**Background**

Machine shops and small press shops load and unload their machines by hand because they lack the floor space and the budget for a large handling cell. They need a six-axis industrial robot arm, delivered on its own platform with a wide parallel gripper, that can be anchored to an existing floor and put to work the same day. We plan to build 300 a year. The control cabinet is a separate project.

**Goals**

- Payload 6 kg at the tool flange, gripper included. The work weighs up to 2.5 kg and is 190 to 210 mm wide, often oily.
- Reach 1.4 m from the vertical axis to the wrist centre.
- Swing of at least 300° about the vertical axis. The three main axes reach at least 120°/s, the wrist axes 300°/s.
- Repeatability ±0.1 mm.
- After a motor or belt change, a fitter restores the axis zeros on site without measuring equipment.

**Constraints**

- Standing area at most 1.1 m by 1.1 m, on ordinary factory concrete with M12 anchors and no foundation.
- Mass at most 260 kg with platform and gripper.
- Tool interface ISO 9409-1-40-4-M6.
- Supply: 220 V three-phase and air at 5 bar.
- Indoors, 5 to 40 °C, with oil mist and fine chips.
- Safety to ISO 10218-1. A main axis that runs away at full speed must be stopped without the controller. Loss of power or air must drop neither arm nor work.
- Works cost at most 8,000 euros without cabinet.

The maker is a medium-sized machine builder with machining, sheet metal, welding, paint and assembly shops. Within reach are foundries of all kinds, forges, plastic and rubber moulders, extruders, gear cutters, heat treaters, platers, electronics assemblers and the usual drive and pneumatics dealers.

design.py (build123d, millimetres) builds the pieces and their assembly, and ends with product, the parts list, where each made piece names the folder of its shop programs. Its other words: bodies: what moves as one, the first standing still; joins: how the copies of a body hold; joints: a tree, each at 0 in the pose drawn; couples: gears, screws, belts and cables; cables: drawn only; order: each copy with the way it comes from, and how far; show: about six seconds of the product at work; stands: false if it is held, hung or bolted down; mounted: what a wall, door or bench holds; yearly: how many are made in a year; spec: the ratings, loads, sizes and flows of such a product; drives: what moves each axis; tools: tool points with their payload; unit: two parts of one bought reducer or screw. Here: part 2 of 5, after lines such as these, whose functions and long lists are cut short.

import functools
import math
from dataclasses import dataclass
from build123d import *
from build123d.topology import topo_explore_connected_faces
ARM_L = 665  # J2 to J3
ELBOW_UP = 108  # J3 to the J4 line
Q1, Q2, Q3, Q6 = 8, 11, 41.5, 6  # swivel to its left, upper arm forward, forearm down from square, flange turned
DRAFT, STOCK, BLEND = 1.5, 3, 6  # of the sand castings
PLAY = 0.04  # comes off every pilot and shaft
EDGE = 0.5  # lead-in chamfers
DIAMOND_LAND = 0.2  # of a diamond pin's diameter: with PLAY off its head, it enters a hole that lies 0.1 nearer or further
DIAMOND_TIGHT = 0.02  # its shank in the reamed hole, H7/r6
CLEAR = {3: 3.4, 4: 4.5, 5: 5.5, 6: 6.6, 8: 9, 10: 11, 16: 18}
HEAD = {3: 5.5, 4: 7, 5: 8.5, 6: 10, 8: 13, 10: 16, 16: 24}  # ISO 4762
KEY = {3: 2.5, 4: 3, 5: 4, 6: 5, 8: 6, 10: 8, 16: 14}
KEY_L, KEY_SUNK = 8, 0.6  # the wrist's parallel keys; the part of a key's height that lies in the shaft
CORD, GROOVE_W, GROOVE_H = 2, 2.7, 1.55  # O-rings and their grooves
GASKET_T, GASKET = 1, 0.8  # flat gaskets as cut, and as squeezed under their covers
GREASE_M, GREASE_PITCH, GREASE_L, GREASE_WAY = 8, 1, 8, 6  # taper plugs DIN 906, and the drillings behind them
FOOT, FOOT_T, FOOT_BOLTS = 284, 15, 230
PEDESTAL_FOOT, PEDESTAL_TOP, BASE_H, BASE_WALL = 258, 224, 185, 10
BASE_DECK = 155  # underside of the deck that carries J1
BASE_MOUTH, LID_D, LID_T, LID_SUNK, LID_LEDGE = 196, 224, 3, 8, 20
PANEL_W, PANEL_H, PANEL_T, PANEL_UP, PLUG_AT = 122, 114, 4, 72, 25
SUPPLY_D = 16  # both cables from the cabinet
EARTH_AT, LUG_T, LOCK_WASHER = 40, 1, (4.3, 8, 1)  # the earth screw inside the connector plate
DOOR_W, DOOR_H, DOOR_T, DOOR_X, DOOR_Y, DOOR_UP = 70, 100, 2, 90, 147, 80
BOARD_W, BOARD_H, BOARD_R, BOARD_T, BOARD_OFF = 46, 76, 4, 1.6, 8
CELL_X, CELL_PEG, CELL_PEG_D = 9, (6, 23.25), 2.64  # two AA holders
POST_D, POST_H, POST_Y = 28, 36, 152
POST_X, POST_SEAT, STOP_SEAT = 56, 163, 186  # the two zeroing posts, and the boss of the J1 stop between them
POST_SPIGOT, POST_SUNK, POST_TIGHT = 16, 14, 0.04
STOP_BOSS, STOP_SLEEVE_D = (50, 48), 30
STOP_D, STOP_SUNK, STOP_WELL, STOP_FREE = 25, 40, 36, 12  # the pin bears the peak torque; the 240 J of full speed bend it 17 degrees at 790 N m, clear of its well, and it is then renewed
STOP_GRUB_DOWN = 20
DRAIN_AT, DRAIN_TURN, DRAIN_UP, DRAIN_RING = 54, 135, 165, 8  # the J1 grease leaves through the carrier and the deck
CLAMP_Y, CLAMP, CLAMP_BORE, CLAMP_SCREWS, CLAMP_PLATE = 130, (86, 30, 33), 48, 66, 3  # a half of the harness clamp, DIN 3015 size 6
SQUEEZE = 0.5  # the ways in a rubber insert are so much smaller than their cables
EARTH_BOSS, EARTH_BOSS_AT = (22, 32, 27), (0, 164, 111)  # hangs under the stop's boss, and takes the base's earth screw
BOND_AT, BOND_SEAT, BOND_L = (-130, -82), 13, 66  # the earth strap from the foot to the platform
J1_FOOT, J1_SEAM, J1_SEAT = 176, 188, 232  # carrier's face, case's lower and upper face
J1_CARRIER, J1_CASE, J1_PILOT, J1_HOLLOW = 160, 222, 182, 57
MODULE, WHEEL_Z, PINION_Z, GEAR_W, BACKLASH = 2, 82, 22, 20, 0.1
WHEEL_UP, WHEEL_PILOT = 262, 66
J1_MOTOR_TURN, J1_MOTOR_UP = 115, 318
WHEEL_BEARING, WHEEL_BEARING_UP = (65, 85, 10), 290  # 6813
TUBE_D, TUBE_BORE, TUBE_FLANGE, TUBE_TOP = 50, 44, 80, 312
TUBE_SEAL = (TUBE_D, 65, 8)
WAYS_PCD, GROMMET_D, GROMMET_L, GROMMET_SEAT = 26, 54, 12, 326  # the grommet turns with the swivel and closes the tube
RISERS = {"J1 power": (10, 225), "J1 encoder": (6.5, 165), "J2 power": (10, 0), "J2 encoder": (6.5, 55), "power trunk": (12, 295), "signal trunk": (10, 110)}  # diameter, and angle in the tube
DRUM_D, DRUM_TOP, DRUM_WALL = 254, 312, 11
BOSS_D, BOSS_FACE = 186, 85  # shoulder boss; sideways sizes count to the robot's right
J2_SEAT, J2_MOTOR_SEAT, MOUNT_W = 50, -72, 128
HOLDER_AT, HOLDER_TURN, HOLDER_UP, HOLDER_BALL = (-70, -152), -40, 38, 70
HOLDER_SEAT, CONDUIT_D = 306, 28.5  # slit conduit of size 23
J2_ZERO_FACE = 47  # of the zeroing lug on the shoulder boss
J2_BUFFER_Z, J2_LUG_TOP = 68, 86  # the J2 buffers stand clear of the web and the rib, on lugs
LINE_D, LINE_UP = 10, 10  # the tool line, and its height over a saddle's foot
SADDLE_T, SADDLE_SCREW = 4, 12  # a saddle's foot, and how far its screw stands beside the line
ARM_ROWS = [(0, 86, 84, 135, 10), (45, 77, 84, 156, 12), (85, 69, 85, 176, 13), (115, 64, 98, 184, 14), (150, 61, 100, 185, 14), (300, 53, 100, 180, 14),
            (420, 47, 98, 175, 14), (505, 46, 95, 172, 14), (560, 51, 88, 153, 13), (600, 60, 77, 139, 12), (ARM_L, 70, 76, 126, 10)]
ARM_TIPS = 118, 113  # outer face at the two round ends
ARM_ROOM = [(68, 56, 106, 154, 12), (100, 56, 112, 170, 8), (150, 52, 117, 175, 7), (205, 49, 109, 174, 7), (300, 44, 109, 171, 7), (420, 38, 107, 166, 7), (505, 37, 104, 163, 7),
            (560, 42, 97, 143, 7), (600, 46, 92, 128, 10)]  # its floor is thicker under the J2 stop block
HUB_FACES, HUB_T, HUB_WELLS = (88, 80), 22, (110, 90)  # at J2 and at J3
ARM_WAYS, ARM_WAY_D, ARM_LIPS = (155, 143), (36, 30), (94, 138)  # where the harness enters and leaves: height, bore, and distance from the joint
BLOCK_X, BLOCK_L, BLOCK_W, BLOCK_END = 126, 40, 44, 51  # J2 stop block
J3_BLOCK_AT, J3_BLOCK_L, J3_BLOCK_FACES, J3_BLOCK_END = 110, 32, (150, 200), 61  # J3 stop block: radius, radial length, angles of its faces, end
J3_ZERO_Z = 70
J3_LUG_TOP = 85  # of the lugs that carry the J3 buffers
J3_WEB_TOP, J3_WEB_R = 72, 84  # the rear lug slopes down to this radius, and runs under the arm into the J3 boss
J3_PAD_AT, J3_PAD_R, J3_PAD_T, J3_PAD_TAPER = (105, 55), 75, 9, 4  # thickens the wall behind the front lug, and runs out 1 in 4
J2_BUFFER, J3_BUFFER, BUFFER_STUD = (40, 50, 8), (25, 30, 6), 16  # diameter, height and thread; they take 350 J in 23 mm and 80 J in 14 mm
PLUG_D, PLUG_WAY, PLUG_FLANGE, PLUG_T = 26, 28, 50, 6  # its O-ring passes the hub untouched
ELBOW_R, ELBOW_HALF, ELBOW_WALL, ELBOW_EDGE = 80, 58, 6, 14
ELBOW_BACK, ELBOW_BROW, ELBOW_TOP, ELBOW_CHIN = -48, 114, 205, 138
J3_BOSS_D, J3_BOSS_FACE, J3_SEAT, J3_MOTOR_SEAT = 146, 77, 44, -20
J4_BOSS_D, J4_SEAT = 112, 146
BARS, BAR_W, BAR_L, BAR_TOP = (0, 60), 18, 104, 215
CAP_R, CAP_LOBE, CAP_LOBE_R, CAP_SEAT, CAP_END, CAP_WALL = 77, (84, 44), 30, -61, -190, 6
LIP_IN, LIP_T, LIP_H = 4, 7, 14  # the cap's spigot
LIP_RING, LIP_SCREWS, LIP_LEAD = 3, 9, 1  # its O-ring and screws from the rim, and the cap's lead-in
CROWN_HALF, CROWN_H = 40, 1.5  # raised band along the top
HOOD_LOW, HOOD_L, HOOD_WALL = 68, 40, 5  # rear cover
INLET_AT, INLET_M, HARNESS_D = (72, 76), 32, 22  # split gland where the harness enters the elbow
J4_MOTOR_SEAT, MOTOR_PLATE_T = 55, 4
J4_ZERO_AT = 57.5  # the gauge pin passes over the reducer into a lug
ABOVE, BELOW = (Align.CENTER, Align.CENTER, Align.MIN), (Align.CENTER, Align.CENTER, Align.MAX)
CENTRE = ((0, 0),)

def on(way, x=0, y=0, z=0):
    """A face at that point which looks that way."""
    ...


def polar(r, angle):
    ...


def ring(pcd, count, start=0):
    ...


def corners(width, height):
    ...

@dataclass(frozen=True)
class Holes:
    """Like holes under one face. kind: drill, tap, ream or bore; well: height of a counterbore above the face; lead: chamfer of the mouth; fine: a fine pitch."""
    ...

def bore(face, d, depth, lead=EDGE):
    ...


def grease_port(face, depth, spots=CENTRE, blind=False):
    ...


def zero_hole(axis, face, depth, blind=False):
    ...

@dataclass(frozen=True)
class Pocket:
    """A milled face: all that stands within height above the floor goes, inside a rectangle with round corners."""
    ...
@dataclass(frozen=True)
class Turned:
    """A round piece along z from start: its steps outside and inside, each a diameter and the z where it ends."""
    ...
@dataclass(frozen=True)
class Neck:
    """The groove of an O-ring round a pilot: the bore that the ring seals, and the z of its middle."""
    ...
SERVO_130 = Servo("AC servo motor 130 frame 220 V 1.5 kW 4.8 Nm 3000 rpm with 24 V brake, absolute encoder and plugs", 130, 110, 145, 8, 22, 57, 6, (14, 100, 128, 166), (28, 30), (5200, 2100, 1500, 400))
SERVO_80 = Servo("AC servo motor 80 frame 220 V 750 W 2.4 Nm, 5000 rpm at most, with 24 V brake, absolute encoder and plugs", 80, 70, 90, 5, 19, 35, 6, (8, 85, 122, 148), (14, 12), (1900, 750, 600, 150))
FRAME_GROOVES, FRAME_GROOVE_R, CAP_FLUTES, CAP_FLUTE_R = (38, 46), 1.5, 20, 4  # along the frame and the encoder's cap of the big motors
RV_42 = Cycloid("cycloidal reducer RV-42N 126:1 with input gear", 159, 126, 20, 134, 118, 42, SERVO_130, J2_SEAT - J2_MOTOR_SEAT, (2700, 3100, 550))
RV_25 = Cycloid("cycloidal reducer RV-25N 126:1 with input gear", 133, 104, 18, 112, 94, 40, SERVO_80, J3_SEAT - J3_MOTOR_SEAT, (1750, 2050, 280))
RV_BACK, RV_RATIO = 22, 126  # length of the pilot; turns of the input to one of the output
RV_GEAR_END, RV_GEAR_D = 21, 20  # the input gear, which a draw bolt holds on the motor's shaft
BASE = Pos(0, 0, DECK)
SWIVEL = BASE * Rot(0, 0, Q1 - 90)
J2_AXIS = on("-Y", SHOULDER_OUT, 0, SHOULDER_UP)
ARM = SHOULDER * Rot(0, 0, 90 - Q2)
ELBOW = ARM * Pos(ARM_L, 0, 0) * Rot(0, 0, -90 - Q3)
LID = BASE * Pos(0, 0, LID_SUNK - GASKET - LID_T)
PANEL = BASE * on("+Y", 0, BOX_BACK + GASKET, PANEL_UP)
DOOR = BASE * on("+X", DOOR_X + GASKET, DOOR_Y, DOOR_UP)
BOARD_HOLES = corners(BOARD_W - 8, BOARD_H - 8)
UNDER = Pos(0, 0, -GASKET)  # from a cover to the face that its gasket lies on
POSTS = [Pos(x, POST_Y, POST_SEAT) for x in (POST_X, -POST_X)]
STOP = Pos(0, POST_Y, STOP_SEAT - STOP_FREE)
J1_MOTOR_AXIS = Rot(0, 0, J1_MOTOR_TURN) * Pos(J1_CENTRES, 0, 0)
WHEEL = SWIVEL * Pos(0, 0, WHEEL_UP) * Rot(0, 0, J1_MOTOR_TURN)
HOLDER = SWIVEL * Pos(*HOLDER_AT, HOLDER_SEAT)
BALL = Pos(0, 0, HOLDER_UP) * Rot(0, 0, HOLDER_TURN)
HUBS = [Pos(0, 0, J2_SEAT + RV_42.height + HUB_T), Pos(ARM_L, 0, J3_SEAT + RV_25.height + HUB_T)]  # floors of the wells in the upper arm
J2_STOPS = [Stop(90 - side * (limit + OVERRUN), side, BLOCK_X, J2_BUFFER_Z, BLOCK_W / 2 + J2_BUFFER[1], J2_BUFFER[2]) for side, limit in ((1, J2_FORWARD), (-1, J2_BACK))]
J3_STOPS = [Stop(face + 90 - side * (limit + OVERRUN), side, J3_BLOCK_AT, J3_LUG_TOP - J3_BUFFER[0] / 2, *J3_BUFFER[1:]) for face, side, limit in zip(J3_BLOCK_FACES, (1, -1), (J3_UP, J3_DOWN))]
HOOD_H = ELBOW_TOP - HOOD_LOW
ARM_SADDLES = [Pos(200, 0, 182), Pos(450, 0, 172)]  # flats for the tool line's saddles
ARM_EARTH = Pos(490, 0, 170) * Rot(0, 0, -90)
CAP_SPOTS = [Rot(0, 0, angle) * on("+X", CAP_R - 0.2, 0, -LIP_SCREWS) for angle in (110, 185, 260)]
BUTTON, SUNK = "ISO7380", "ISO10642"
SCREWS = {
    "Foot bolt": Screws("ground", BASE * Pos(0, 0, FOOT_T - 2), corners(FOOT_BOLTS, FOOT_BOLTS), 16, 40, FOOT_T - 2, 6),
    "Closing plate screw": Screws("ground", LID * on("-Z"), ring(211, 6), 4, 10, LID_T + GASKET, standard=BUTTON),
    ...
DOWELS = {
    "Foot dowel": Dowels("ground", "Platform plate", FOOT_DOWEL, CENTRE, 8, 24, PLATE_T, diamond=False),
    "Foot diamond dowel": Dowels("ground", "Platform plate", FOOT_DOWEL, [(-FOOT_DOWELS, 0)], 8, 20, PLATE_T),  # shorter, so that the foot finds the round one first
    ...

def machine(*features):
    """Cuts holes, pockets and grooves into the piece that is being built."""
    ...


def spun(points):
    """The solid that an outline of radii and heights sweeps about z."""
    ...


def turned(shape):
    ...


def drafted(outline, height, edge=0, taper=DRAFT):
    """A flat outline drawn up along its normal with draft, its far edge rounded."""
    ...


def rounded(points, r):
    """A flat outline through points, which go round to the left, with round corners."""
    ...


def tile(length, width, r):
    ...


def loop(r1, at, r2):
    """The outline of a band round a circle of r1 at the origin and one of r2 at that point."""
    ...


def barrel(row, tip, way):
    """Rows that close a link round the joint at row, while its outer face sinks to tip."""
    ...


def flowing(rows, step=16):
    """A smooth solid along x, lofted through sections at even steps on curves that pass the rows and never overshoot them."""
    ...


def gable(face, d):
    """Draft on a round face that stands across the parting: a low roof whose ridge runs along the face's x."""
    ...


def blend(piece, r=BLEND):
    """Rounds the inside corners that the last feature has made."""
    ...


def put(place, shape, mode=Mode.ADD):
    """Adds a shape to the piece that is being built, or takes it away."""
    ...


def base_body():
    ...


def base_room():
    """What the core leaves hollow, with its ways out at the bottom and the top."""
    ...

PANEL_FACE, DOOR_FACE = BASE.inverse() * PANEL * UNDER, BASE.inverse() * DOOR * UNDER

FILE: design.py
DRAIN = Pos(*polar(DRAIN_AT, DRAIN_TURN), J1_FOOT)
J1_OUTLET = grease_port(Rot(0, 0, DRAIN_TURN) * on("+X", PEDESTAL_TOP / 2 + 2.5, 0, DRAIN_UP), GREASE_L + 2, blind=True)
STOP_GRUB = Holes(STOP * on("+Y", 0, STOP_BOSS[1] / 2, -STOP_GRUB_DOWN), CENTRE, 6, (STOP_BOSS[1] - STOP_D) / 2 + 1, "tap")
BASE_CUTS = {
    "foot": Pocket(on("-Z", 0, 20), 400, 400),
    "lid seat": bore(on("-Z"), LID_D + 2, LID_SUNK),
    "foot holes": SCREWS["Foot bolt"].clear(BASE),
    "dowel hole": DOWELS["Foot dowel"].mates(BASE, FOOT_T),
    "diamond dowel hole": DOWELS["Foot diamond dowel"].mates(BASE, FOOT_T),
    "clamp holes": SCREWS["Harness clamp screw"].clear(BASE),
    "lid threads": SCREWS["Closing plate screw"].tapped(BASE),
    "carrier holes": SCREWS["J1 carrier screw"].clear(BASE),
    "tooling holes": Holes(Pos(0, 0, J1_FOOT), ring(130, 4), 8, J1_FOOT - BASE_DECK + STOCK),
    "top": Pocket(Pos(0, 0, BASE_H), PEDESTAL_TOP + 20, PEDESTAL_TOP + 20, r=60),
    "carrier seat": bore(Pos(0, 0, BASE_H), J1_CARRIER, BASE_H - J1_FOOT),
    "carrier dowel": DOWELS["J1 dowel"].seats(BASE),
    "drain": Holes(DRAIN, CENTRE, GREASE_WAY, J1_FOOT - DRAIN_UP + GREASE_WAY / 2 + 1, blind=True),
    "drain way": Holes(J1_OUTLET.face, CENTRE, GREASE_WAY - 1, PEDESTAL_TOP / 2 + 2.5 - DRAIN_AT, blind=True),
    "drain port": J1_OUTLET,
    **{f"post seat {k + 1}": Pocket(post, 54, 54) for k, post in enumerate(POSTS)},
    **{f"post socket {k + 1}": bore(post, POST_SPIGOT, POST_SUNK + 1) for k, post in enumerate(POSTS)},
    "stop seat": Pocket(Pos(0, POST_Y, STOP_SEAT), STOP_BOSS[0] + 10, STOP_BOSS[1] + 10),
    "stop well": bore(Pos(0, POST_Y, STOP_SEAT), STOP_WELL, STOP_FREE),
    "stop socket": bore(STOP, STOP_D, STOP_SUNK),
    "stop thread": STOP_GRUB,
    "connector face": Pocket(PANEL_FACE, 230, 190, 8),
    "connector window": Pocket(PANEL_FACE * Pos(0, 0, -14), 96, 96, 14, 8.5),
    "connector threads": SCREWS["Connector plate screw"].tapped(BASE, 14),
    "earth face": Pocket(on("+Y", *EARTH_BOSS_AT) * Pos(0, 3), EARTH_BOSS[0] + 14, 22, 14, 6.5),
    "earth thread": SCREWS["Base earth screw"].tapped(BASE),
    "strap face": Holes(Pos(*BOND_AT, FOOT_T + 1), CENTRE, 22, FOOT_T + 1 - BOND_SEAT, "bore", True),
    "strap thread": SCREWS["Foot earth screw"].tapped(BASE, BOND_SEAT),
    "door face": Pocket(DOOR_FACE * Pos(5, 7), DOOR_W + 30, DOOR_H + 20, 10),
    "door window": Pocket(DOOR_FACE * Pos(0, 0, -14), BOARD_W + 6, BOARD_H + 4, 14, 6.5),
    "door threads": SCREWS["Door screw"].tapped(BASE, 14),
}


def make_base():
    with BuildPart() as base:
        add(base_body())
        add(base_room(), mode=Mode.SUBTRACT)
        machine(*BASE_CUTS.values())
    return base.part


def flat_plate(outline, thickness, *features):
    with BuildPart() as plate:
        extrude(outline, thickness)
        machine(*features)
    return plate.part


def make_gasket(outline, opening, screws, cover):
    with BuildPart() as gasket:
        extrude(outline, GASKET_T, dir=(0, 0, 1))
        extrude(opening, GASKET_T, dir=(0, 0, 1), mode=Mode.SUBTRACT)
        machine(SCREWS[screws].clear(cover * UNDER))
    return gasket.part


LID_INSIDE = LID * on("-Z", z=LID_T)


def make_closing_plate_gasket():
    return make_gasket(Circle(LID_D / 2), Circle(BASE_MOUTH / 2 + 1), "Closing plate screw", LID_INSIDE)


def make_connector_plate_gasket():
    window = BASE_CUTS["connector window"]
    return make_gasket(tile(PANEL_W, PANEL_H, 5), tile(window.length, window.width, window.r), "Connector plate screw", PANEL)


def make_door_gasket():
    window = BASE_CUTS["door window"]
    return make_gasket(tile(DOOR_W, DOOR_H, 5), tile(window.length, window.width, window.r), "Door screw", DOOR)


def make_closing_plate():
    with BuildPart() as plate:
        Cylinder(LID_D / 2, LID_T, align=ABOVE)
        machine(SCREWS["Closing plate screw"].clear(LID))
    return plate.part


INSERT_W, INSERT_H = 35, 66  # panel cut-out of a size 10B connector
PANEL_THREADS = SCREWS["Connector screw"].tapped(PANEL, PANEL_T), Holes(Pos(0, EARTH_AT, PANEL_T), CENTRE, SCREWS["Earth screw"].m, PANEL_T, "tap")


def make_connector_plate():
    with BuildPart() as plate:
        with BuildSketch():
            RectangleRounded(PANEL_W, PANEL_H, 5)
            with Locations((PLUG_AT, 0), (-PLUG_AT, 0)):
                RectangleRounded(INSERT_W, INSERT_H, 3, mode=Mode.SUBTRACT)
        extrude(amount=PANEL_T)
        machine(SCREWS["Connector plate screw"].clear(PANEL), *PANEL_THREADS)
    return plate.part


def make_connector():
    """Bulkhead housing of size 10B with its insert, locking levers, hood and gland."""
    with BuildPart() as connector:
        extrude(tile(43, 93, 4), 4)
        extrude(tile(43, 73, 5), 28)
        put(Pos(0, 0, 28), drafted(tile(42, 72, 5), 48, 5, 2))
        with Locations((0, 38, 26), (0, -38, 26)):
            Box(20, 6, 16)
        with Locations((0, 0, 76)):
            Cylinder(12, 20, align=ABOVE)
        with BuildSketch(Plane.XY.offset(76)):
            RegularPolygon(16, 6)
        extrude(amount=9)
        Box(INSERT_W - 2, INSERT_H - 4, 8, align=BELOW)
        machine(Holes(Pos(0, 0, 4), corners(32, 83), CLEAR[4], 4), bore(Pos(0, 0, 96), SUPPLY_D + 1, 12))
    return connector.part


LUG_END = 16


def make_earth_lug():
    with BuildPart() as lug:
        extrude(loop(4, (0, 9), 2), LUG_T, dir=(0, 0, 1))
        put(on("+Y", 0, 0, 2.8), turned(Turned(8, [(5, LUG_END)], [(3.2, LUG_END)], 0)))
        machine(Holes(Pos(0, 0, LUG_T), CENTRE, 4.3, LUG_T))
    return lug.part


STANDOFF_D = 4.2
STANDOFF_HOLES = Holes(Pos(0, 0, DOOR_T), BOARD_HOLES, STANDOFF_D, DOOR_T)


def make_battery_door():
    return flat_plate(tile(DOOR_W, DOOR_H, 5), DOOR_T, SCREWS["Door screw"].clear(DOOR), STANDOFF_HOLES)


def make_battery_board():
    top, pegs = Pos(0, 0, BOARD_T), [(x + end * CELL_PEG[0], end * CELL_PEG[1]) for x in (CELL_X, -CELL_X) for end in (1, -1)]
    return flat_plate(tile(BOARD_W, BOARD_H, BOARD_R), BOARD_T, Holes(top, BOARD_HOLES, 3.2, BOARD_T), Holes(top, pegs, CELL_PEG_D, BOARD_T))


def make_standoff():
    return make_round(Turned(0, [(STANDOFF_D, BOARD_OFF)], [(3, BOARD_OFF)], 0))


def make_round(shape, *features):
    with BuildPart() as piece:
        add(turned(shape))
        machine(*features)
    return piece.part


POST = Turned(-POST_SUNK, [(POST_SPIGOT + POST_TIGHT, 0), (POST_D, POST_H)])
POST_HOLE = zero_hole("J1", Pos(0, 0, POST_H), 16, True)  # the right post gives the zero, the left one a check at 40.4 degrees
STOP_PIN = Turned(-STOP_SUNK, [(STOP_D - PLAY, STOP_FREE + POST_H)], edge=1)


def make_post():
    return make_round(POST, POST_HOLE)


def make_stop_pin():
    return make_round(STOP_PIN)


def make_stop_sleeve():
    return make_round(Turned(0, [(STOP_SLEEVE_D, STOP_PIN.end)], [(STOP_D - 0.7, STOP_PIN.end)]))


CLAMP_SPOTS, CLAMP_NUT = SCREWS["Harness clamp screw"].spots, (11, 6)
CLAMP_THREADS = Holes(on("-Z", z=-CLAMP_NUT[1]), CLAMP_SPOTS, 6, CLAMP_NUT[1] + CLAMP_PLATE, "tap")


def make_clamp_half():
    """Its parting face is z = 0, and the cables run along y."""
    with BuildPart() as half:
        extrude(tile(*CLAMP[:2], 4), CLAMP[2])
        machine(Holes(on("+Y", 0, CLAMP[1] / 2), CENTRE, CLAMP_BORE, CLAMP[1]),
                Holes(Pos(0, 0, CLAMP[2] - CLAMP_NUT[1] - 1), CLAMP_SPOTS, CLEAR[6], CLAMP[2], well=CLAMP_NUT[1] + 1, well_d=CLAMP_NUT[0] + 0.5))
    return half.part


def make_clamp_plate():
    with BuildPart() as plate:
        extrude(tile(*CLAMP[:2], 2), CLAMP_PLATE)
        with Locations(CLAMP_SPOTS):
            Cylinder(CLAMP_NUT[0] / 2, CLAMP_NUT[1], align=BELOW)
        machine(CLAMP_THREADS)
    return plate.part


def make_clamp_insert():  # its slits are left out
    """Rubber with a way for each cable; the halves close on it and squeeze it."""
    width = CLAMP[1]
    return make_round(Turned(0, [(CLAMP_BORE + 1.5, width)], edge=1), *(Holes(Pos(0, 0, width), [riser_spot(name)], d - SQUEEZE, width) for name, (d, _) in RISERS.items()))


def riser_spot(name):
    """Where a cable lies in the bundle that hangs down the J1 tube."""
    return polar(WAYS_PCD / 2, 90 - Q1 - RISERS[name][1])


# ================================================================ motors and reducers, bought
def threads(*sets):
    """The tapped holes of a bought piece."""
    return [{"male": False, "d": h.d, "pitch": h.pitch, "from": list((h.face * Pos(*spot)).position), "to": list((h.face * Pos(*spot, -h.depth)).position)} for h in sets for spot in h.spots]


def stud(d, pitch, length):
    """The outside thread of a bought piece, from its origin down."""
    return [{"male": True, "d": d, "pitch": pitch, "from": [0, 0, 0], "to": [0, 0, -length]}]


def groove(face, inner):
    """Takes the face groove of an O-ring of that bore out of the piece that is being built."""
    r = inner / 2
    put(face, spun([(r, 0), (r + GROOVE_W, 0), (r + GROOVE_W, -GROOVE_H), (r, -GROOVE_H)]), Mode.SUBTRACT)


def keyway(width, to, z0, z1):
    put(Pos(to / 2, 0, z0), Solid.make_box(to, width, z1 - z0, Plane((-to / 2, -width / 2, 0))), Mode.SUBTRACT)


def key(width, shaft, z0, z1):
    """A round-ended key of DIN 6885 in its seat on the +x side of a shaft."""
    with BuildPart() as bar:
        with BuildSketch(Plane((shaft / 2 - KEY_SUNK * width, 0, (z0 + z1) / 2), (0, 0, 1), (1, 0, 0))):
            SlotOverall(z1 - z0, width - PLAY / 2)
        extrude(amount=width)
    return bar.part


def make_key(width):
    return key(width, 2 * KEY_SUNK * width, -KEY_L / 2, KEY_L / 2)


def frame_outline(servo, scallops=True):
    """A motor's square frame, with room in its corners for the screws; the big one has cooling grooves beside them."""
    with BuildSketch() as outline:
        Rectangle(servo.frame, servo.frame)
        chamfer(outline.vertices(), servo.frame * 0.07)
        if scallops:
            with PolarLocations(servo.pcd / 2 + 10, 4, 45):
                SlotCenterToCenter(20, HEAD[servo.m] * 1.5, mode=Mode.SUBTRACT)
        if scallops and servo is SERVO_130:
            with PolarLocations(servo.frame / 2, 4):
                with Locations([(0, side * y) for y in FRAME_GROOVES for side in (1, -1)]):
                    Circle(FRAME_GROOVE_R, mode=Mode.SUBTRACT)
    return outline.sketch


def motor_plug(servo, z, radius):
    """Adds a keyed socket with its angled plug on the +x side."""
    size, high = servo.plug
    with Locations(on("+X", radius - 3, 0, z)):
        if servo is SERVO_130:
            Cylinder(size / 2 - 2, servo.frame / 2 - radius + 3 + high, align=ABOVE)
            with Locations((0, 0, servo.frame / 2 - radius + 6)):
                Cylinder(size / 2, 10, align=ABOVE)
        else:
            Box(size + 4, size, servo.frame / 2 - radius + 3 + high, align=ABOVE)


def make_stator(servo):
    """Flange, frame and winding; the shaft looks up, and the flange's face is z = 0."""
    flange, stator, _, _ = servo.lengths
    with BuildPart() as motor:
        extrude(frame_outline(servo, False), -flange)
        put(Pos(0, 0, -stator), drafted(frame_outline(servo), stator - flange, taper=0))
        add(turned(Turned(0, [(servo.pilot - PLAY, 3 if servo.frame < 100 else 5)])))
        motor_plug(servo, servo.sockets[0], servo.frame / 2)
        add(turned(Turned(-stator, [(servo.shaft + 4.05, -stator + 8), (servo.frame / 2 + 1, -flange - 4), (servo.shaft + 4.05, 6)], edge=0)), mode=Mode.SUBTRACT)
        machine(Holes(Pos(), ring(servo.pcd, 4, 45), CLEAR[servo.m], flange))
        if servo.frame >= 80:
            groove(Pos(), servo.pilot + 2)
    return motor.part


def rotor_end(servo):
    return Holes(Pos(0, 0, servo.reach), CENTRE, 6, 16, "tap", True)


def make_rotor(servo):
    flange, stator, _, end = servo.lengths
    shoulder = 10 if servo is SERVO_130 else 6
    with BuildPart() as rotor:
        add(turned(Turned(-end + 8, [(servo.shaft / 2 + 2, -stator - 1), (servo.shaft + 4, -stator + 8.1), (servo.frame / 2, -flange - 4.1), (servo.shaft + 4, shoulder),
                                     (servo.shaft - PLAY / 2, servo.reach)])))
        add(key(servo.key, servo.shaft, shoulder + 3, servo.reach - 2))
        if servo.frame >= 80:
            machine(rotor_end(servo))
    return rotor.part


def make_brake(servo):
    _, stator, brake, _ = servo.lengths
    with BuildPart() as housing:
        put(Pos(0, 0, -brake), drafted(frame_outline(servo), brake - stator, taper=0))
        machine(Holes(Pos(0, 0, -stator), CENTRE, servo.shaft / 2 + 3, brake - stator), Holes(Pos(0, 0, -stator), CENTRE, servo.frame * 0.7, 6))
    return housing.part


def make_encoder(servo):
    _, _, brake, end = servo.lengths
    radius = round(servo.frame * (0.34 if servo is SERVO_130 else 0.42))
    with BuildPart() as cap:
        with Locations((0, 0, -brake)):
            Cylinder(radius, end - brake, align=BELOW)
        fillet(cap.edges().sort_by(Axis.Z)[0], radius / 6)
        if servo is SERVO_130:
            with Locations([(*spot, -brake - 5) for spot in ring(2 * radius + 2, CAP_FLUTES)[2:-1]]):
                Cylinder(CAP_FLUTE_R, end - brake, align=BELOW, mode=Mode.SUBTRACT)
        motor_plug(servo, servo.sockets[1], radius)
        machine(Holes(Pos(0, 0, -brake), CENTRE, 1.4 * radius, end - brake - 5))
    return cap.part


def make_cycloid_case(unit, screws, place):
    """Pin housing with the outer races of both main bearings."""
    race = unit.output - 22
    shape = Turned(-RV_BACK, [(unit.pilot - PLAY, 0), (unit.case, unit.flange), (unit.front, unit.height - 6)], [(race + 12.1, -8), (race + 0.1, 18), (unit.output + 0.1, unit.height - 6)])
    with BuildPart() as case:
        add(turned(shape))
        machine(screws.clear(place))
        groove(on("-Z"), unit.pilot + 2)
    return case.part


def make_cycloid_output(unit, axis, place):
    """Carrier with its cranks and discs, as one."""
    race = unit.output - 22
    shape = Turned(-RV_BACK + 1, [(race + 12, -8.05), (race, 18.05), (unit.output - PLAY, unit.height)], [(RV_GEAR_D + 2, RV_GEAR_END), (PLUG_D, unit.height)])
    with BuildPart() as output:
        add(turned(shape))
        put(Pos(0, 0, unit.height), spun([(0, 0), (PLUG_D / 2 + 0.7, 0), (PLUG_D / 2, -2), (0, -2)]), Mode.SUBTRACT)  # leads the plug's O-ring in at 20 degrees
        machine(SCREWS[f"{axis} output screw"].tapped(place), DOWELS[f"{axis} dowel"].seats(place))
        groove(Pos(0, 0, unit.height), unit.output - 11)
    return output.part


def make_cycloid_input(unit):
    """Input gear, keyed to the motor's shaft and drawn onto its shoulder; its teeth are not drawn."""
    servo = unit.motor
    start, floor = (10 if servo is SERVO_130 else 6) - unit.motor_off, servo.reach + 2 - unit.motor_off
    with BuildPart() as gear:
        add(turned(Turned(start, [(servo.shaft + 14, floor + 4), (RV_GEAR_D, RV_GEAR_END)], [(servo.shaft, floor), (CLEAR[6], RV_GEAR_END)])))
        keyway(servo.key, servo.keyway, start, floor)
    return gear.part


def make_o_ring(inner):
    with BuildPart() as seal:
        Torus((inner + CORD) / 2, CORD / 2)
    return seal.part


def make_race(size, outer):
    """One ring of a deep-groove ball bearing; the balls are a band on the inner ring that runs in the groove of the outer one."""
    d, big, width = size
    split, balls, side = d + round(0.32 * (big - d), 1), d + round(0.75 * (big - d), 1), width / 4
    if outer:
        return make_round(Turned(0, [(big, width)], [(split + 0.05, side - 0.05), (balls + 0.05, width - side + 0.05), (split + 0.05, width)], 0.3))
    return make_round(Turned(0, [(split, side), (balls, width - side), (split, width)], [(d, width)], 0.3))


@functools.cache
def make_screw(m, length, standard="ISO4762"):
    with BuildPart() as screw:
        tip = min(0.12 * m, 0.6)
        shank = [(0, -length), (m / 2 - tip, -length), (m / 2, tip - length), (m / 2, 0)]
        if standard == SUNK:
            high, across = 0, KEY[m] - 0.5
            add(spun([*shank[:3], (m / 2, -0.62 * m), (1.12 * m, 0), (0, 0)]))
        elif standard == BUTTON:
            high, across = 0.55 * m, KEY[m] - 0.5
            add(spun([*shank, (0.95 * m, 0), (0.95 * m, 0.15 * high), (0.86 * m, 0.4 * high), (0.39 * m, high), (0, high)]))
        else:
            high, across = m, KEY[m]
            add(spun([*shank, (HEAD[m] / 2, 0), (HEAD[m] / 2, 0.9 * m), (0.45 * HEAD[m], m), (0, m)]))
        with BuildSketch(Plane.XY.offset(high)):
            RegularPolygon(across / 2, 6, major_radius=False)
        extrude(amount=-0.55 * (high or 0.8 * m), mode=Mode.SUBTRACT)
    return screw.part


def make_set_screw(m, length):
    with BuildPart() as screw:
        add(spun([(0, -length), (0.38 * m, -length), (m / 2, 0.12 * m - length), (m / 2, 0), (0, 0)]))
        with BuildSketch():
            RegularPolygon(m / 4, 6, major_radius=False)
        extrude(amount=-0.39 * length, mode=Mode.SUBTRACT)
    return screw.part


def make_nut():
    """Weld nut DIN 929 M16."""
    with BuildPart() as nut:
        with BuildSketch():
            RegularPolygon(12, 6, major_radius=False)
            Circle(8, mode=Mode.SUBTRACT)
        extrude(amount=13)
    return nut.part


def make_dowel(size):
    """A diamond pin keeps two lands of its head, on the y axis."""
    r, land, lead = size.d / 2, DIAMOND_LAND * size.d / 2, 0.1 * size.d
    if not size.diamond:
        return make_round(Turned(0, [(size.d, size.length)], edge=lead))
    with BuildPart() as pin:
        add(turned(Turned(0, [(size.d + DIAMOND_TIGHT, size.sunk - EDGE), (size.d - PLAY, size.length)], edge=lead)))
        crest = math.sqrt(r * r - land * land)
        half = [(land, -crest), (0.75 * r, 0), (land, crest), (0, r + land)]
        with BuildSketch(Plane.XY.offset(size.sunk - EDGE)):
            Circle(size.d)
            Polygon(*half, *((-x, -y) for x, y in half), align=None, mode=Mode.SUBTRACT)
        extrude(amount=size.length, mode=Mode.SUBTRACT)
    return pin.part


def make_washer(inner, outer, thickness):
    return make_round(Turned(0, [(outer, thickness)], [(inner, thickness)], 0))


# ================================================================ J1
J1_TOP = J1_SEAT + 10  # top of the case's pilot
SUN_D = 76
CARRIER_THREADS = SCREWS["J1 carrier screw"].tapped(BASE), SCREWS["Cable tube screw"].tapped(BASE)
SUN_THREADS = SCREWS["Centre wheel screw"].tapped(SWIVEL * Rot(0, 0, J1_MOTOR_TURN), 12)


def make_j1_carrier():
    with BuildPart() as carrier:
        add(turned(Turned(J1_FOOT, [(J1_CARRIER - PLAY, 204), (J1_CARRIER - 14, 224), (J1_CARRIER - PLAY, J1_TOP)], [(J1_HOLLOW, 204), (SUN_D + 10, 216), (SUN_D + 0.05, J1_TOP)])))
        machine(*CARRIER_THREADS, DOWELS["J1 dowel"].mates(BASE), Holes(DRAIN * on("-Z"), CENTRE, GREASE_WAY, J1_TOP - J1_FOOT))
        groove(DRAIN * on("-Z"), DRAIN_RING)
    return carrier.part


def make_j1_case():
    with BuildPart() as case:
        add(turned(Turned(J1_SEAM, [(J1_CASE, J1_SEAT), (J1_PILOT - PLAY, J1_TOP)], [(J1_CARRIER + 0.05, 204.05), (J1_CARRIER - 13.95, 223.95), (J1_CARRIER + 0.05, J1_TOP)], 1)))
        machine(SCREWS["J1 case screw"].clear(SWIVEL))
        groove(Pos(0, 0, J1_SEAT), J1_PILOT + 3)
    return case.part


def make_j1_sun():
    return make_round(Turned(204.05, [(SUN_D + 9.9, 215.95), (SUN_D, WHEEL_UP - 12), (98, WHEEL_UP), (WHEEL_PILOT - PLAY, WHEEL_UP + 5)], [(J1_HOLLOW - 1, WHEEL_UP + 5)]), SUN_THREADS)


def involute(module, teeth, backlash):
    """One tooth on +x, of 20 degrees: the points of its rising flank from the root circle to the tip."""
    pitch = module * teeth / 2
    base, root = pitch * math.cos(math.radians(20)), pitch - 1.25 * module
    roll = lambda r: math.degrees(math.tan(a := math.acos(min(base / r, 1))) - a)
    half = lambda r: math.degrees((math.pi * module / 2 - backlash) / 2 / pitch) + roll(pitch) - roll(r)
    return [polar(r, -half(r)) for r in (root + (2.25 * module) * k / 6 for k in range(7))]


def gear_outline(module, teeth, backlash):
    flank = [Vector(p) for p in involute(module, teeth, backlash)]
    other = [Vector(p.X, -p.Y) for p in flank[::-1]]
    tooth = [Edge.make_spline(flank), Edge.make_line(flank[-1], other[0]), Edge.make_spline(other), Edge.make_line(other[-1], flank[0].rotate(Axis.Z, 360 / teeth))]
    return Face(Wire([edge.rotate(Axis.Z, 360 * k / teeth) for k in range(teeth) for edge in tooth]))


def cut_teeth(teeth, z0, z1):
    """Hobs the blank that is being built."""
    with BuildSketch(Plane.XY.offset(z0)) as gaps:
        Circle(MODULE * (teeth / 2 + 2))
        add(gear_outline(MODULE, teeth, BACKLASH), mode=Mode.SUBTRACT)
    extrude(gaps.sketch, z1 - z0, mode=Mode.SUBTRACT)


WHEEL_SEAT = WHEEL_BEARING_UP - WHEEL_UP
WHEEL_BLANK = Turned(0, [(MODULE * (WHEEL_Z + 2), GEAR_W), (70, WHEEL_SEAT), (WHEEL_BEARING[0], WHEEL_SEAT + WHEEL_BEARING[2])], [(WHEEL_PILOT, 6), (54, WHEEL_SEAT + WHEEL_BEARING[2])])
WHEEL_HOLES = SCREWS["Centre wheel screw"].clear(WHEEL)
PINION_END = SERVO_130.reach + 1
PINION_BLANK = Turned(10, [(36, PINION_END - GEAR_W - 2), (MODULE * (PINION_Z + 2), PINION_END)], [(SERVO_130.shaft, PINION_END)])
TUBE = Turned(J1_FOOT - 5, [(TUBE_FLANGE, J1_FOOT), (J1_HOLLOW - PLAY, J1_FOOT + 10), (TUBE_D, TUBE_TOP)], [(TUBE_BORE, TUBE_TOP)], 0.8)
TUBE_HOLES, TUBE_NECK = SCREWS["Cable tube screw"].clear(BASE), Neck(J1_HOLLOW, J1_FOOT + 5)


def make_centre_wheel():
    with BuildPart() as wheel:
        add(turned(WHEEL_BLANK))
        cut_teeth(WHEEL_Z, 0, GEAR_W)
        machine(WHEEL_HOLES)
    return wheel.part

def make_pinion():
    with BuildPart() as pinion:
        add(turned(PINION_BLANK))
        cut_teeth(PINION_Z, PINION_BLANK.outside[0][1], PINION_END)
        keyway(SERVO_130.key, SERVO_130.keyway, PINION_BLANK.start, PINION_END)
    return pinion.part


def make_cable_tube():
    return make_round(TUBE, TUBE_HOLES, TUBE_NECK)


def make_grommet(seat, *ways):  # its slits are left out
    """A flanged plug for a bore of seat, with ways of these diameters at these spots."""
    return make_round(Turned(-GROMMET_L, [(seat + 0.6, 0), (seat + 8, 2)]), *(Holes(Pos(0, 0, 2), [spot], d, GROMMET_L + 2) for d, spot in ways))


def make_oil_seal(d, outer, width):
    return make_round(Turned(0, [(outer, width)], [((d + outer) / 2, 0.6 * width), (d, width)], 0.3))


# ================================================================ swivel
J1_PAD = J1_MOTOR_AXIS * Pos(0, 0, J1_MOTOR_UP)
DOG_AT, DOG_W, DOG_LOW = (136, 168), 20, 205  # meets the stop pin
DOG_ROOT_W, DOG_ROOT = 36, 225  # above the pin the dog is wider
EAR_UP, EAR_T = J1_SEAT + 4, 12


def sideways(points, y0, y1, r=8):
    """An outline of x and z, drawn with draft from y0 out to y1, away from the parting."""
    outline = Plane.XZ.offset(-y0) * rounded(points, r).faces()[0]
    return drafted(outline if y1 < y0 else -outline, abs(y1 - y0), 4)


def both_ways(points, left, right, r):
    return sideways(points, 0, left, r) + sideways(points, 0, right, r)


@functools.cache
def swivel_body():
    with BuildPart() as body:
        r = DRUM_D / 2
        gable(on("-Z", z=J1_SEAT - STOCK), J1_CASE + 12)
        add(spun([(0, J1_SEAT - STOCK), (J1_CASE / 2 + 6, J1_SEAT - STOCK), (r, J1_SEAT + 5), (r, J1_SEAT + 16), (r - 2, J1_SEAT + 19), (r - 2, DRUM_TOP - 6), (r - 7, DRUM_TOP - 1), (0, DRUM_TOP + 2)]))
        put(J1_MOTOR_AXIS, spun([(0, 238), (30, 239), (40, 246), (62, 300), (0, 300)]))
        put(J1_PAD * Pos(0, 0, -22), drafted(tile(MOUNT_W, MOUNT_W, 16), 22 + STOCK, taper=0))
        blend(body)
        # shoulder boss on its web and rib, its cone and the motor's mount
        add(both_ways([(44, 300), (70, 250), (116, 250), (142, 305), (196, 392), (120, 440), (44, 420)], 16, -50, 14))
        blend(body)
        add(sideways([(-114, 300), (80, 300), (80, 512), (52, 500)], -33, -49))
        blend(body)
        r = BOSS_D / 2
        put(J2_AXIS, spun([(0, -48), (62, -48), (r - 14, -12), (r - 5, -7), (r, 0), (r - 2, BOSS_FACE + STOCK), (0, BOSS_FACE + STOCK)]))
        put(J2_AXIS * on("-Z"), drafted(tile(MOUNT_W + 3, MOUNT_W + 3, 15), STOCK - J2_MOTOR_SEAT, taper=1))
        blend(body)
        forward, back = J2_STOPS
        for outline in ([(-50, -178), (22, -181), (145, -98), forward.corner(26, 40), forward.corner(-173, 40)],
                        [back.corner(-80, 40), back.corner(24, 40), (-172, -36), (-80, -92), (-50, -62)]):
            put(J2_AXIS * Pos(0, 0, 40), drafted(rounded(outline, 5), J2_LUG_TOP - 40, 2))  # lugs of the J2 buffers
        blend(body, 3)
        add(both_ways([(110, 246), (DOG_AT[0], 246), (DOG_AT[0], DOG_LOW), (DOG_AT[1], DOG_LOW), (DOG_AT[1], 262), (110, 290)], DOG_W / 2, -DOG_W / 2, 4.5))
        add(both_ways([(108, 244), (DOG_AT[0] - 2, 244), (DOG_AT[0] - 2, DOG_ROOT), (DOG_AT[1] + 2, DOG_ROOT), (DOG_AT[1] + 2, 263), (108, 293)], DOG_ROOT_W / 2, -DOG_ROOT_W / 2, 5))
        put(Pos(*HOLDER_AT, HOLDER_SEAT - 16), drafted(rounded([(34, 90), (-28, 90), (-20, -56), (20, -56)], 8), 16 + STOCK, taper=0))  # shelf of the conduit's holder
        add(sideways([(57, 315), (130, 315), (140, 336), (100, 341), (57, 364)], 20, -36, 6), mode=Mode.SUBTRACT)  # pocket that evens the walls
        put(Rot(0, 0, 122) * Pos(128, 0, EAR_UP), drafted(tile(46, 30, 5), EAR_T, 2))  # lashing lug
        put(Pos(20 - POST_Y, -POST_X, EAR_UP), drafted(tile(64, 24, 8), EAR_T, 2))  # zeroing lug of J1
        add(spun([(0, DRUM_TOP - 4), (GROMMET_D / 2 + 8.5, DRUM_TOP - 4), (GROMMET_D / 2 + 8, GROMMET_SEAT), (0, GROMMET_SEAT)]))  # collar for the grommet
        put(J2_AXIS * Pos(0, 0, 27), drafted(rounded([(-17, 80), (17, 80), (11, BLOCK_X + 10), (-11, BLOCK_X + 10)], 5), J2_ZERO_FACE - 27, 2))  # zeroing lug of J2
        blend(body, 4)
        put(J2_AXIS * Rot(0, 0, 100) * on("+X", 0, 0, -28), spun([(0, 50), (12, 50), (11, 86), (9, 88), (0, 88)]))  # boss of the J2 grease plug
        blend(body, 4)
    return body.part


@functools.cache
def swivel_rooms():
    """The grease rooms of J1 and J2, as their two cores leave them."""
    with BuildPart() as gears:
        r, roof = DRUM_D / 2 - 2 - DRUM_WALL, DRUM_TOP - DRUM_WALL - 1
        add(spun([(0, J1_SEAT - 7), (J1_PILOT / 2 - STOCK, J1_SEAT - 7), (J1_PILOT / 2 - STOCK, 256), (r - 8, 260), (r, 268), (r, roof - 8), (r - 8, roof), (62, roof), (52, WHEEL_BEARING_UP),
                  (TUBE_D / 2 - 1, WHEEL_BEARING_UP), (TUBE_D / 2 - 1, GROMMET_SEAT + 2), (0, GROMMET_SEAT + 2)]))
        put(J1_MOTOR_AXIS, spun([(0, 248), (26, 248), (31, 254), (47, 298), (47, J1_MOTOR_UP + STOCK), (0, J1_MOTOR_UP + STOCK)]))
        for spot in ring(SERVO_130.pcd, 4, 135)[:2]:  # bosses that keep the motor's two inner threads blind
            put(J1_MOTOR_AXIS * Pos(*spot), spun([(0, roof - 5), (9, roof - 5), (17, roof + 2), (0, roof + 2)]), Mode.SUBTRACT)
    with BuildPart() as shoulder:
        wide, pilot, floor = RV_42.case / 2 - 2, RV_42.pilot / 2 - STOCK, J2_SEAT - RV_BACK - 2
        put(J2_AXIS, spun([(0, J2_MOTOR_SEAT - STOCK), (50, J2_MOTOR_SEAT - STOCK), (50, -30), (pilot, -6), (pilot + 14, 4), (pilot + 14, floor - 10), (pilot, floor), (pilot, J2_SEAT + STOCK),
                           (wide, J2_SEAT + STOCK), (wide, BOSS_FACE + STOCK), (0, BOSS_FACE + STOCK)]))
    return gears.part, shoulder.part


def shoulder_face(z):
    return J2_AXIS * (Pos(0, 0, z) if z > 0 else on("-Z", z=z))


SEAL_UP = WHEEL_BEARING_UP + WHEEL_BEARING[2] + 1.5
J1_GREASE = grease_port(Pos(0, 0, DRUM_TOP + 1), 17, [(-74, -10), (-34, -70), (-70, -66)])
J2_GREASE = grease_port(J2_AXIS * Rot(0, 0, 100) * on("+X", 88, 0, -28), 39)
SWIVEL_CUTS = {
    "foot": Holes(on("-Z", z=J1_SEAT - 7), CENTRE, DRUM_D + 6, 7, "bore"),
    "case seat": bore(on("-Z", z=J1_SEAT), J1_PILOT, 13),
    "bearing seat": bore(on("-Z", z=WHEEL_BEARING_UP), WHEEL_BEARING[1] + PLAY / 2, WHEEL_BEARING[2] + 0.5),  # the outer ring slides, G7
    "seal seat": bore(on("-Z", z=SEAL_UP - 1), TUBE_SEAL[1], TUBE_SEAL[2] + 1),
    "tube bore": bore(on("-Z", z=SEAL_UP + TUBE_SEAL[2]), GROMMET_D, GROMMET_SEAT + 1 - SEAL_UP - TUBE_SEAL[2], 0),
    "case threads": SCREWS["J1 case screw"].tapped(SWIVEL),
    "J1 motor face": Pocket(J1_PAD, MOUNT_W + 8, MOUNT_W + 8, r=14),
    "J1 motor seat": bore(J1_PAD, SERVO_130.pilot, 7),
    "J1 motor threads": SCREWS["J1 motor screw"].tapped(SWIVEL),
    "holder face": Pocket(SWIVEL.inverse() * HOLDER * Pos(0, -8), 72, 122, 10),
    "holder threads": SCREWS["Holder screw"].tapped(SWIVEL),
    "J1 grease ports": J1_GREASE,
    "J2 grease port": J2_GREASE,
    "rim": bore(shoulder_face(BOSS_FACE + 2 * STOCK), BOSS_D + 14, 2 * STOCK, 0),
    "J2 recess": bore(shoulder_face(BOSS_FACE), RV_42.case + 2, BOSS_FACE - J2_SEAT),
    "J2 seat": bore(shoulder_face(J2_SEAT), RV_42.pilot, RV_BACK + 6),
    "J2 threads": SCREWS["J2 case screw"].tapped(SWIVEL),
    "J2 motor face": Pocket(shoulder_face(J2_MOTOR_SEAT), MOUNT_W + 12, MOUNT_W + 12),
    "J2 motor seat": bore(shoulder_face(J2_MOTOR_SEAT), SERVO_130.pilot, 7),
    "J2 motor threads": SCREWS["J2 motor screw"].tapped(SWIVEL),
    "J1 zero": zero_hole("J1", Pos(-POST_Y, -POST_X, EAR_UP + EAR_T), EAR_T),
    "J2 zero": zero_hole("J2", J2_AXIS * Pos(0, BLOCK_X, J2_ZERO_FACE), J2_ZERO_FACE - 27),
    **{f"buffer thread {k + 1}": stop.thread(J2_AXIS) for k, stop in enumerate(J2_STOPS)},
    "front threads": Holes(Pos(150, 0, 317.5) * Rot(0, 122, 0), [(0, -16), (0, -27)], 5, 8, "tap", True),  # for a switch's cam
}


def make_swivel():
    with BuildPart() as swivel:
        add(swivel_body())
        add(swivel_rooms(), mode=Mode.SUBTRACT)
        machine(*SWIVEL_CUTS.values())
    return swivel.part


def make_holder():
    """Ball-joint holder for the conduit."""
    with BuildPart() as holder:
        extrude(tile(34, 102, 8), 6)
        r = HOLDER_BALL / 2
        half = [(r, 17), (r - 5, 17), (r - 8, 23), (r - 13, 28), (CONDUIT_D / 2 + 1, 30)]
        put(BALL * on("+X"), spun(half + [(u, -v) for u, v in half[::-1]]))
        machine(SCREWS["Holder screw"].clear(HOLDER))
    return holder.part


# ================================================================ upper arm
@functools.cache
def arm_body():
    with BuildPart() as body:
        add(flowing(barrel(ARM_ROWS[0], ARM_TIPS[0], -1) + ARM_ROWS + barrel(ARM_ROWS[-1], ARM_TIPS[1], 1), 17))
        block = [(BLOCK_X - BLOCK_L / 2, BLOCK_END), (BLOCK_X + BLOCK_L / 2, BLOCK_END), (BLOCK_X + BLOCK_L / 2, 106), (BLOCK_X - BLOCK_L / 2, 106)]
        add(both_ways(block, BLOCK_W / 2, -BLOCK_W / 2, 5))
        blend(body)
        inner, outer, (rear, front) = J3_BLOCK_AT - J3_BLOCK_L / 2, J3_BLOCK_AT + J3_BLOCK_L / 2, J3_BLOCK_FACES
        sector = drafted(rounded([(-ELBOW_R, 0), polar(inner, rear), polar(outer, rear), (5 - outer, 0), polar(outer, front), polar(inner, front)], 3), 110, taper=0)
        put(Pos(ARM_L, 0), sector & both_ways([(-140, J3_BLOCK_END), (-70, J3_BLOCK_END), (-70, 106), (-140, 106)], 75, -75, 5))
        blend(body, 3)
    return body.part


ARM_MOUTHS = list(zip((on("+X", 0, 0, ARM_WAYS[0]), on("-X", ARM_L, 0, ARM_WAYS[1]) * Rot(0, 0, 180)), ARM_WAY_D, ARM_LIPS))
BUSH_L = 16


@functools.cache
def arm_room():
    """The tunnel for the harness, its two mouths, and the wells over both hubs."""
    with BuildPart() as room:
        add(flowing(ARM_ROOM, 25))
        for hub, d in zip(HUBS, HUB_WELLS):
            put(hub, spun([(0, STOCK), (d / 2 - STOCK, STOCK), (d / 2 - STOCK, 70), (0, 70)]))
        for place, d, lip in ARM_MOUTHS:
            put(place * Pos(0, 12, lip - 3), drafted(tile(d + 12, d + 36, d / 2 + 5), BUSH_L + 5, taper=0), Mode.SUBTRACT)  # collar for the bush that grips the harness
            put(place, spun([(0, 0), (d / 2, 0), (d / 2, lip + BUSH_L + 8), (0, lip + BUSH_L + 8)]))
            put(place * on("+Y", z=lip / 2), drafted(tile(d - 2, lip, 12), 34, taper=0))  # keeps the lip blunt
    return room.part


ARM_CUTS = {
    "J2 face": Pocket(on("-Z", 0, 0, HUB_FACES[0]), 206, 200, 8),
    "J3 face": Pocket(on("-Z", ARM_L, 0, HUB_FACES[1]), J3_BOSS_D + 10, J3_BOSS_D + 10, 8, J3_BOSS_D / 2 + 4),
    "J2 seat": bore(on("-Z", 0, 0, HUB_FACES[0]), RV_42.output, J2_SEAT + RV_42.height - HUB_FACES[0]),
    "J3 seat": bore(on("-Z", ARM_L, 0, HUB_FACES[1]), RV_25.output, J3_SEAT + RV_25.height - HUB_FACES[1]),
    **{f"J{k + 2} plug seat": bore(hub, PLUG_WAY, HUB_T + 1, 1) for k, hub in enumerate(HUBS)},
    **{f"J{k + 2} well": bore(hub * Pos(0, 0, 50), d, 50, 0) for k, (hub, d) in enumerate(zip(HUBS, HUB_WELLS))},
    **{f"J{k} holes": SCREWS[f"J{k} output screw"].clear(ARM) for k in (2, 3)},
    **{f"J{k} plug threads": SCREWS[f"J{k} plug screw"].tapped(ARM) for k in (2, 3)},
    **{f"J{k} dowel": DOWELS[f"J{k} dowel"].mates(ARM) for k in (2, 3)},
    **{f"saddle flat {k + 1}": Pocket(flat * Pos(0, 5), 30, 36) for k, flat in enumerate(ARM_SADDLES)},
    **{f"saddle thread {k + 1}": Holes(flat, [(0, SADDLE_SCREW)], 4, 9, "tap") for k, flat in enumerate(ARM_SADDLES)},
    "earth flat": Pocket(ARM_EARTH * Pos(0, 6), 24, 32),
    "earth thread": SCREWS["Arm earth screw"].tapped(ARM, 8),
    "J2 zero": zero_hole("J2", on("-Z", BLOCK_X, 0, BLOCK_END), 12, True),
    "J3 zero": zero_hole("J3", on("-X", ARM_L + 5 - J3_BLOCK_AT - J3_BLOCK_L / 2, 0, J3_ZERO_Z), J3_BLOCK_AT + J3_BLOCK_L / 2 - 5 - ELBOW_R),
}


def make_upper_arm():
    with BuildPart() as arm:
        add(arm_body())
        add(arm_room(), mode=Mode.SUBTRACT)
        machine(*ARM_CUTS.values())
    return arm.part


PLUG = Turned(-HUB_T - 10, [(PLUG_D - PLAY, 1 - HUB_T), (PLUG_WAY - 0.4, 0), (PLUG_FLANGE, PLUG_T)])
PLUG_HOLES, PLUG_NECK = SCREWS["J2 plug screw"].clear(ARM * HUBS[0]), Neck(PLUG_D, -HUB_T - 5)
PLUG_OUTLET = grease_port(Pos(0, 0, PLUG_T), GREASE_L + 2, blind=True)  # the grease goes in on the motor's side and leaves here, beyond the gearing
PLUG_DRAIN = Holes(PLUG_OUTLET.face, CENTRE, GREASE_WAY, PLUG.end - PLUG.start)


def make_locating_plug():
    return make_round(PLUG, PLUG_HOLES, PLUG_NECK, PLUG_DRAIN, PLUG_OUTLET)


def make_saddle():
    with BuildPart() as saddle:
        put(Pos(0, 5), drafted(tile(14, 26, 3), SADDLE_T, taper=0))
        put(on("+X", 0, 0, LINE_UP), turned(Turned(-4, [(LINE_D + 3.5, 4)], [(LINE_D, 4)], 0)))
        machine(Holes(Pos(0, SADDLE_SCREW, SADDLE_T), CENTRE, CLEAR[4], SADDLE_T))
    return saddle.part


def make_bush(seat, d):  # its slit is left out
    return make_round(Turned(0, [(seat + 1.5, BUSH_L)], [(d, BUSH_L)], 1))


def make_buffer(d, height, m):
    return make_round(Turned(-BUFFER_STUD, [(m, 0), (d, height)], edge=0.6))


# ================================================================ elbow
def elbow_outline(inset=0, back=ELBOW_BACK):
    """The housing seen from the side: round the J3 axis, up under the J4 boss and over the hump of the J4 motor."""
    r, rear = ELBOW_R - inset, ELBOW_BACK + inset if inset else back  # outside, the back runs straight down, so that the whole seat of the gasket has stock
    chin, heel = polar(r, -45), (rear, math.sqrt(r * r - rear * rear))
    front, top = ELBOW_CHIN - inset, ELBOW_TOP - inset
    with BuildSketch() as outline:
        with BuildLine():
            Polyline(chin, (front, front - 2 * chin[0]), (front, 100), (ELBOW_BROW - inset, 140), (ELBOW_BROW - inset, top), (back, top),
                     *([(back, HOOD_LOW + inset), (heel[0], HOOD_LOW + inset)] if inset else []), heel)
            ThreePointArc(heel, polar(r, -135), chin)
        make_face()
        fillet([v for v in outline.vertices() if v.X > 100], 22 - inset)
    return outline.sketch


def cap_outline(inset):
    return loop(CAP_R - inset, CAP_LOBE, CAP_LOBE_R - inset)


def leftward(z, outline):
    return -(Pos(0, 0, z) * outline.faces()[0])


@functools.cache
def elbow_body():
    with BuildPart() as half:
        extrude(elbow_outline(back=ELBOW_BACK - STOCK - 1), ELBOW_HALF)
        draft(half.faces().filter_by(Plane.XY, reverse=True), Plane.XY, DRAFT)
        fillet([e for e in half.faces().sort_by(Axis.Z)[-1].edges() if not (e.center().X < ELBOW_BACK and e.center().Y > 100)], ELBOW_EDGE)  # the edges of the rear face stay square
        put(Pos(24, ELBOW_TOP + CROWN_H - 3), drafted(tile(136, 6, 2.5), CROWN_HALF, 1))
        put(Pos(J4_SEAT - 6, ELBOW_UP + J4_ZERO_AT - 1), drafted(tile(16, 14, 2.5), 9, 2))  # zeroing lug of J4
        for x in BARS:
            put(Pos(x, BAR_TOP + STOCK - 9), drafted(tile(BAR_W, 18, 2), BAR_L / 2, 1.5))
    with BuildPart() as body:
        add(half.part)
        mirror(about=Plane.XY)
        put(on("+X", 0, ELBOW_UP), spun([(0, 96), (J4_BOSS_D / 2, 96), (J4_BOSS_D / 2, J4_SEAT + STOCK), (0, J4_SEAT + STOCK)]))
        gable(on("+X", J4_SEAT + STOCK, ELBOW_UP), J4_BOSS_D)
        add(spun([(0, 30), (J3_BOSS_D / 2 + 0.5, 30), (J3_BOSS_D / 2 - 1, J3_BOSS_FACE + STOCK), (0, J3_BOSS_FACE + STOCK)]))
        blend(body)
        add(drafted(leftward(-36, cap_outline(-0.6)), -36 - CAP_SEAT + LIP_H + 2))
        blend(body, 3)
        (up, down), out = J3_STOPS, J3_BLOCK_L / 2
        arm_way = Pos(0, 0, J3_WEB_TOP) * spun([(0, 0), (J3_WEB_R, 0), (J3_WEB_R + 15, 15), (0, 15)])
        for outline in ([down.corner(-out, 30), down.corner(out, 30), (118, 71), (99, 69)], [up.corner(out, 30), up.corner(-60, 30), (0, 64), (-18, 110), (-18, 138), (-38, 138)]):
            add(Pos(0, 0, 30) * drafted(rounded(outline, 4), J3_LUG_TOP - 30, 2) - arm_way)  # lugs of the J3 buffers
            blend(body, 3)
    return body.part


LEDGE_X, LEDGE_HALF, LEDGE_Y = J4_MOTOR_SEAT + MOTOR_PLATE_T, 28, (ELBOW_UP - 11, ELBOW_UP + 27)  # carries the J4 motor's plate
J3_GREASE = grease_port(Rot(0, 0, 205) * on("+X", ELBOW_R, 0, 11), 38.5)


@functools.cache
def elbow_room():
    with BuildPart() as half:
        extrude(elbow_outline(ELBOW_WALL + 1, ELBOW_BACK - 30), ELBOW_HALF - ELBOW_WALL)
        fillet([e for e in half.faces().sort_by(Axis.Z)[-1].edges() if not (e.center().X < ELBOW_BACK + 10 and 50 < e.center().Y < 190)], ELBOW_EDGE - ELBOW_WALL)
        put(Pos(LEDGE_X + 4, sum(LEDGE_Y) / 2, LEDGE_HALF), drafted(tile(14, LEDGE_Y[1] - LEDGE_Y[0], 3), 40, taper=0), Mode.SUBTRACT)
        for u, v in SCREWS["Rear cover screw"].spots:
            if v > 0:
                put(on("+X", ELBOW_BACK - 35, HOOD_LOW + HOOD_H / 2 + u + math.copysign(8, u), v + 8), drafted(tile(28, 28, 6), 55, 3, 0), Mode.SUBTRACT)
    with BuildPart() as room:
        add(half.part)
        mirror(about=Plane.XY)
        add(drafted(leftward(-40, cap_outline(LIP_IN + LIP_T)), 50, taper=0))
        # the pad behind the front lug follows the room's round edge, and a funnel keeps it off the gland's thread
        wall, mouth = ELBOW_HALF - ELBOW_WALL, INLET_M / 2 + 2
        pad = on("-Z", *J3_PAD_AT, wall) * spun([(0, 0), (J3_PAD_R, 0), (0, J3_PAD_R / J3_PAD_TAPER)])
        funnel = on("-Z", *INLET_AT, wall) * spun([(0, 0), (mouth, 0), (mouth + J3_PAD_T, J3_PAD_T), (0, J3_PAD_T)])
        add(pad - Pos(0, 0, -J3_PAD_T) * half.part - funnel, mode=Mode.SUBTRACT)
        # the J3 gear case stands in the room, and has a way through it
        add(spun([(0, J3_MOTOR_SEAT - STOCK), (55, J3_MOTOR_SEAT - STOCK), (55, 8), (64, 16), (ELBOW_R, 24), (ELBOW_R, 80), (0, 80)]), mode=Mode.SUBTRACT)
        put(J3_GREASE.face, spun([(0, -32), (9, -32), (9, -3), (0, -3)]), Mode.SUBTRACT)  # boss that leads the grease port across the room
        wide, pilot = RV_25.case / 2 - 2, RV_25.pilot / 2 - STOCK
        add(spun([(0, -45), (32, -45), (32, -10), (44, 2), (pilot, 16), (pilot, J3_SEAT + STOCK), (wide, J3_SEAT + STOCK), (wide, J3_BOSS_FACE + STOCK), (0, J3_BOSS_FACE + STOCK)]))
        put(on("+X", 0, ELBOW_UP), spun([(0, 90), (44, 90), (44, 118), (35, 127), (35, J4_SEAT + STOCK + 2), (0, J4_SEAT + STOCK + 2)]))
    return room.part


INLET = Pos(*INLET_AT, ELBOW_HALF)
CAP_THREADS = [Holes(Pos(0, 0, CAP_SEAT) * spot * Pos(0, 0, -LIP_IN), CENTRE, 4, LIP_T + 1, "tap") for spot in CAP_SPOTS]
ELBOW_CUTS = {
    "rim": Pocket(Pos(0, 0, J3_BOSS_FACE), J3_BOSS_D + 14, J3_BOSS_D + 14, r=79),
    "J3 recess": bore(Pos(0, 0, J3_BOSS_FACE), RV_25.case + 2, J3_BOSS_FACE - J3_SEAT),
    "J3 seat": bore(Pos(0, 0, J3_SEAT), RV_25.pilot, RV_BACK + 6),
    "J3 threads": SCREWS["J3 case screw"].tapped(ELBOW),
    "inlet": Holes(INLET, CENTRE, INLET_M, ELBOW_WALL, "tap"),
    "lip": Pocket(on("-Z", 20, 0, CAP_SEAT - LIP_H), 220, 180),
    "J3 motor face": bore(on("-Z", z=J3_MOTOR_SEAT - 5), 116, 5, 0),
    "J3 motor seat": bore(on("-Z", z=J3_MOTOR_SEAT), SERVO_80.pilot, 5),
    "J3 motor threads": SCREWS["J3 motor screw"].tapped(ELBOW),
    "J4 face": Pocket(on("+X", J4_SEAT, ELBOW_UP), 130, 130),
    "J4 seat": bore(on("+X", J4_SEAT, ELBOW_UP), 76, 25),
    "J4 threads": SCREWS["J4 case screw"].tapped(ELBOW),
    "rear face": Pocket(on("-X", ELBOW_BACK, HOOD_LOW + 78), 160, 2 * ELBOW_HALF + 3, 30),
    "rear threads": SCREWS["Rear cover screw"].tapped(ELBOW),
    "ledge": Pocket(on("-X", LEDGE_X, sum(LEDGE_Y) / 2 + 4), 56, 88, 4),
    "ledge threads": SCREWS["J4 plate screw"].tapped(ELBOW, 11),
    "bars": Pocket(on("+Y", sum(BARS) / 2, BAR_TOP), 100, 120),
    "bar threads": Holes(on("+Y", 0, BAR_TOP), [(x, z) for x in BARS for z in (-44, 0, 44)], 6, 9, "tap", True),
    **{f"buffer thread {k + 1}": stop.thread() for k, stop in enumerate(J3_STOPS)},
    "J3 zero": zero_hole("J3", on("-Y", 0, -J3_BOSS_D / 2, J3_ZERO_Z), 6),
    "J4 zero": zero_hole("J4", on("+X", J4_SEAT, ELBOW_UP + J4_ZERO_AT), 7, True),
}


def make_elbow_housing():
    with BuildPart() as housing:
        add(elbow_body())
        add(elbow_room(), mode=Mode.SUBTRACT)
        with BuildSketch(Plane.XY.offset(CAP_SEAT)) as rebate:
            add(cap_outline(-10))
            add(cap_outline(LIP_IN + 0.2), mode=Mode.SUBTRACT)
        extrude(rebate.sketch, -LIP_H - STOCK, mode=Mode.SUBTRACT)
        with BuildSketch(Plane.XY.offset(CAP_SEAT - LIP_RING)) as ring_groove:
            add(cap_outline(0))
            add(cap_outline(LIP_IN + GROOVE_H), mode=Mode.SUBTRACT)
        extrude(ring_groove.sketch, GROOVE_W / 2, both=True, mode=Mode.SUBTRACT)
        machine(*ELBOW_CUTS.values(), *CAP_THREADS, J3_GREASE)
    return housing.part


def make_gland():
    with BuildPart() as gland:
        add(turned(Turned(-ELBOW_WALL, [(INLET_M, 0), (35, 22), (30, 27)], edge=0.8)))
        with BuildSketch(Plane.XY, Plane.XY.offset(12)):
            RegularPolygon(18, 6, major_radius=False)
        extrude(amount=6)
        machine(Holes(Pos(0, 0, 27), CENTRE, HARNESS_D, 27 + ELBOW_WALL))
    return gland.part
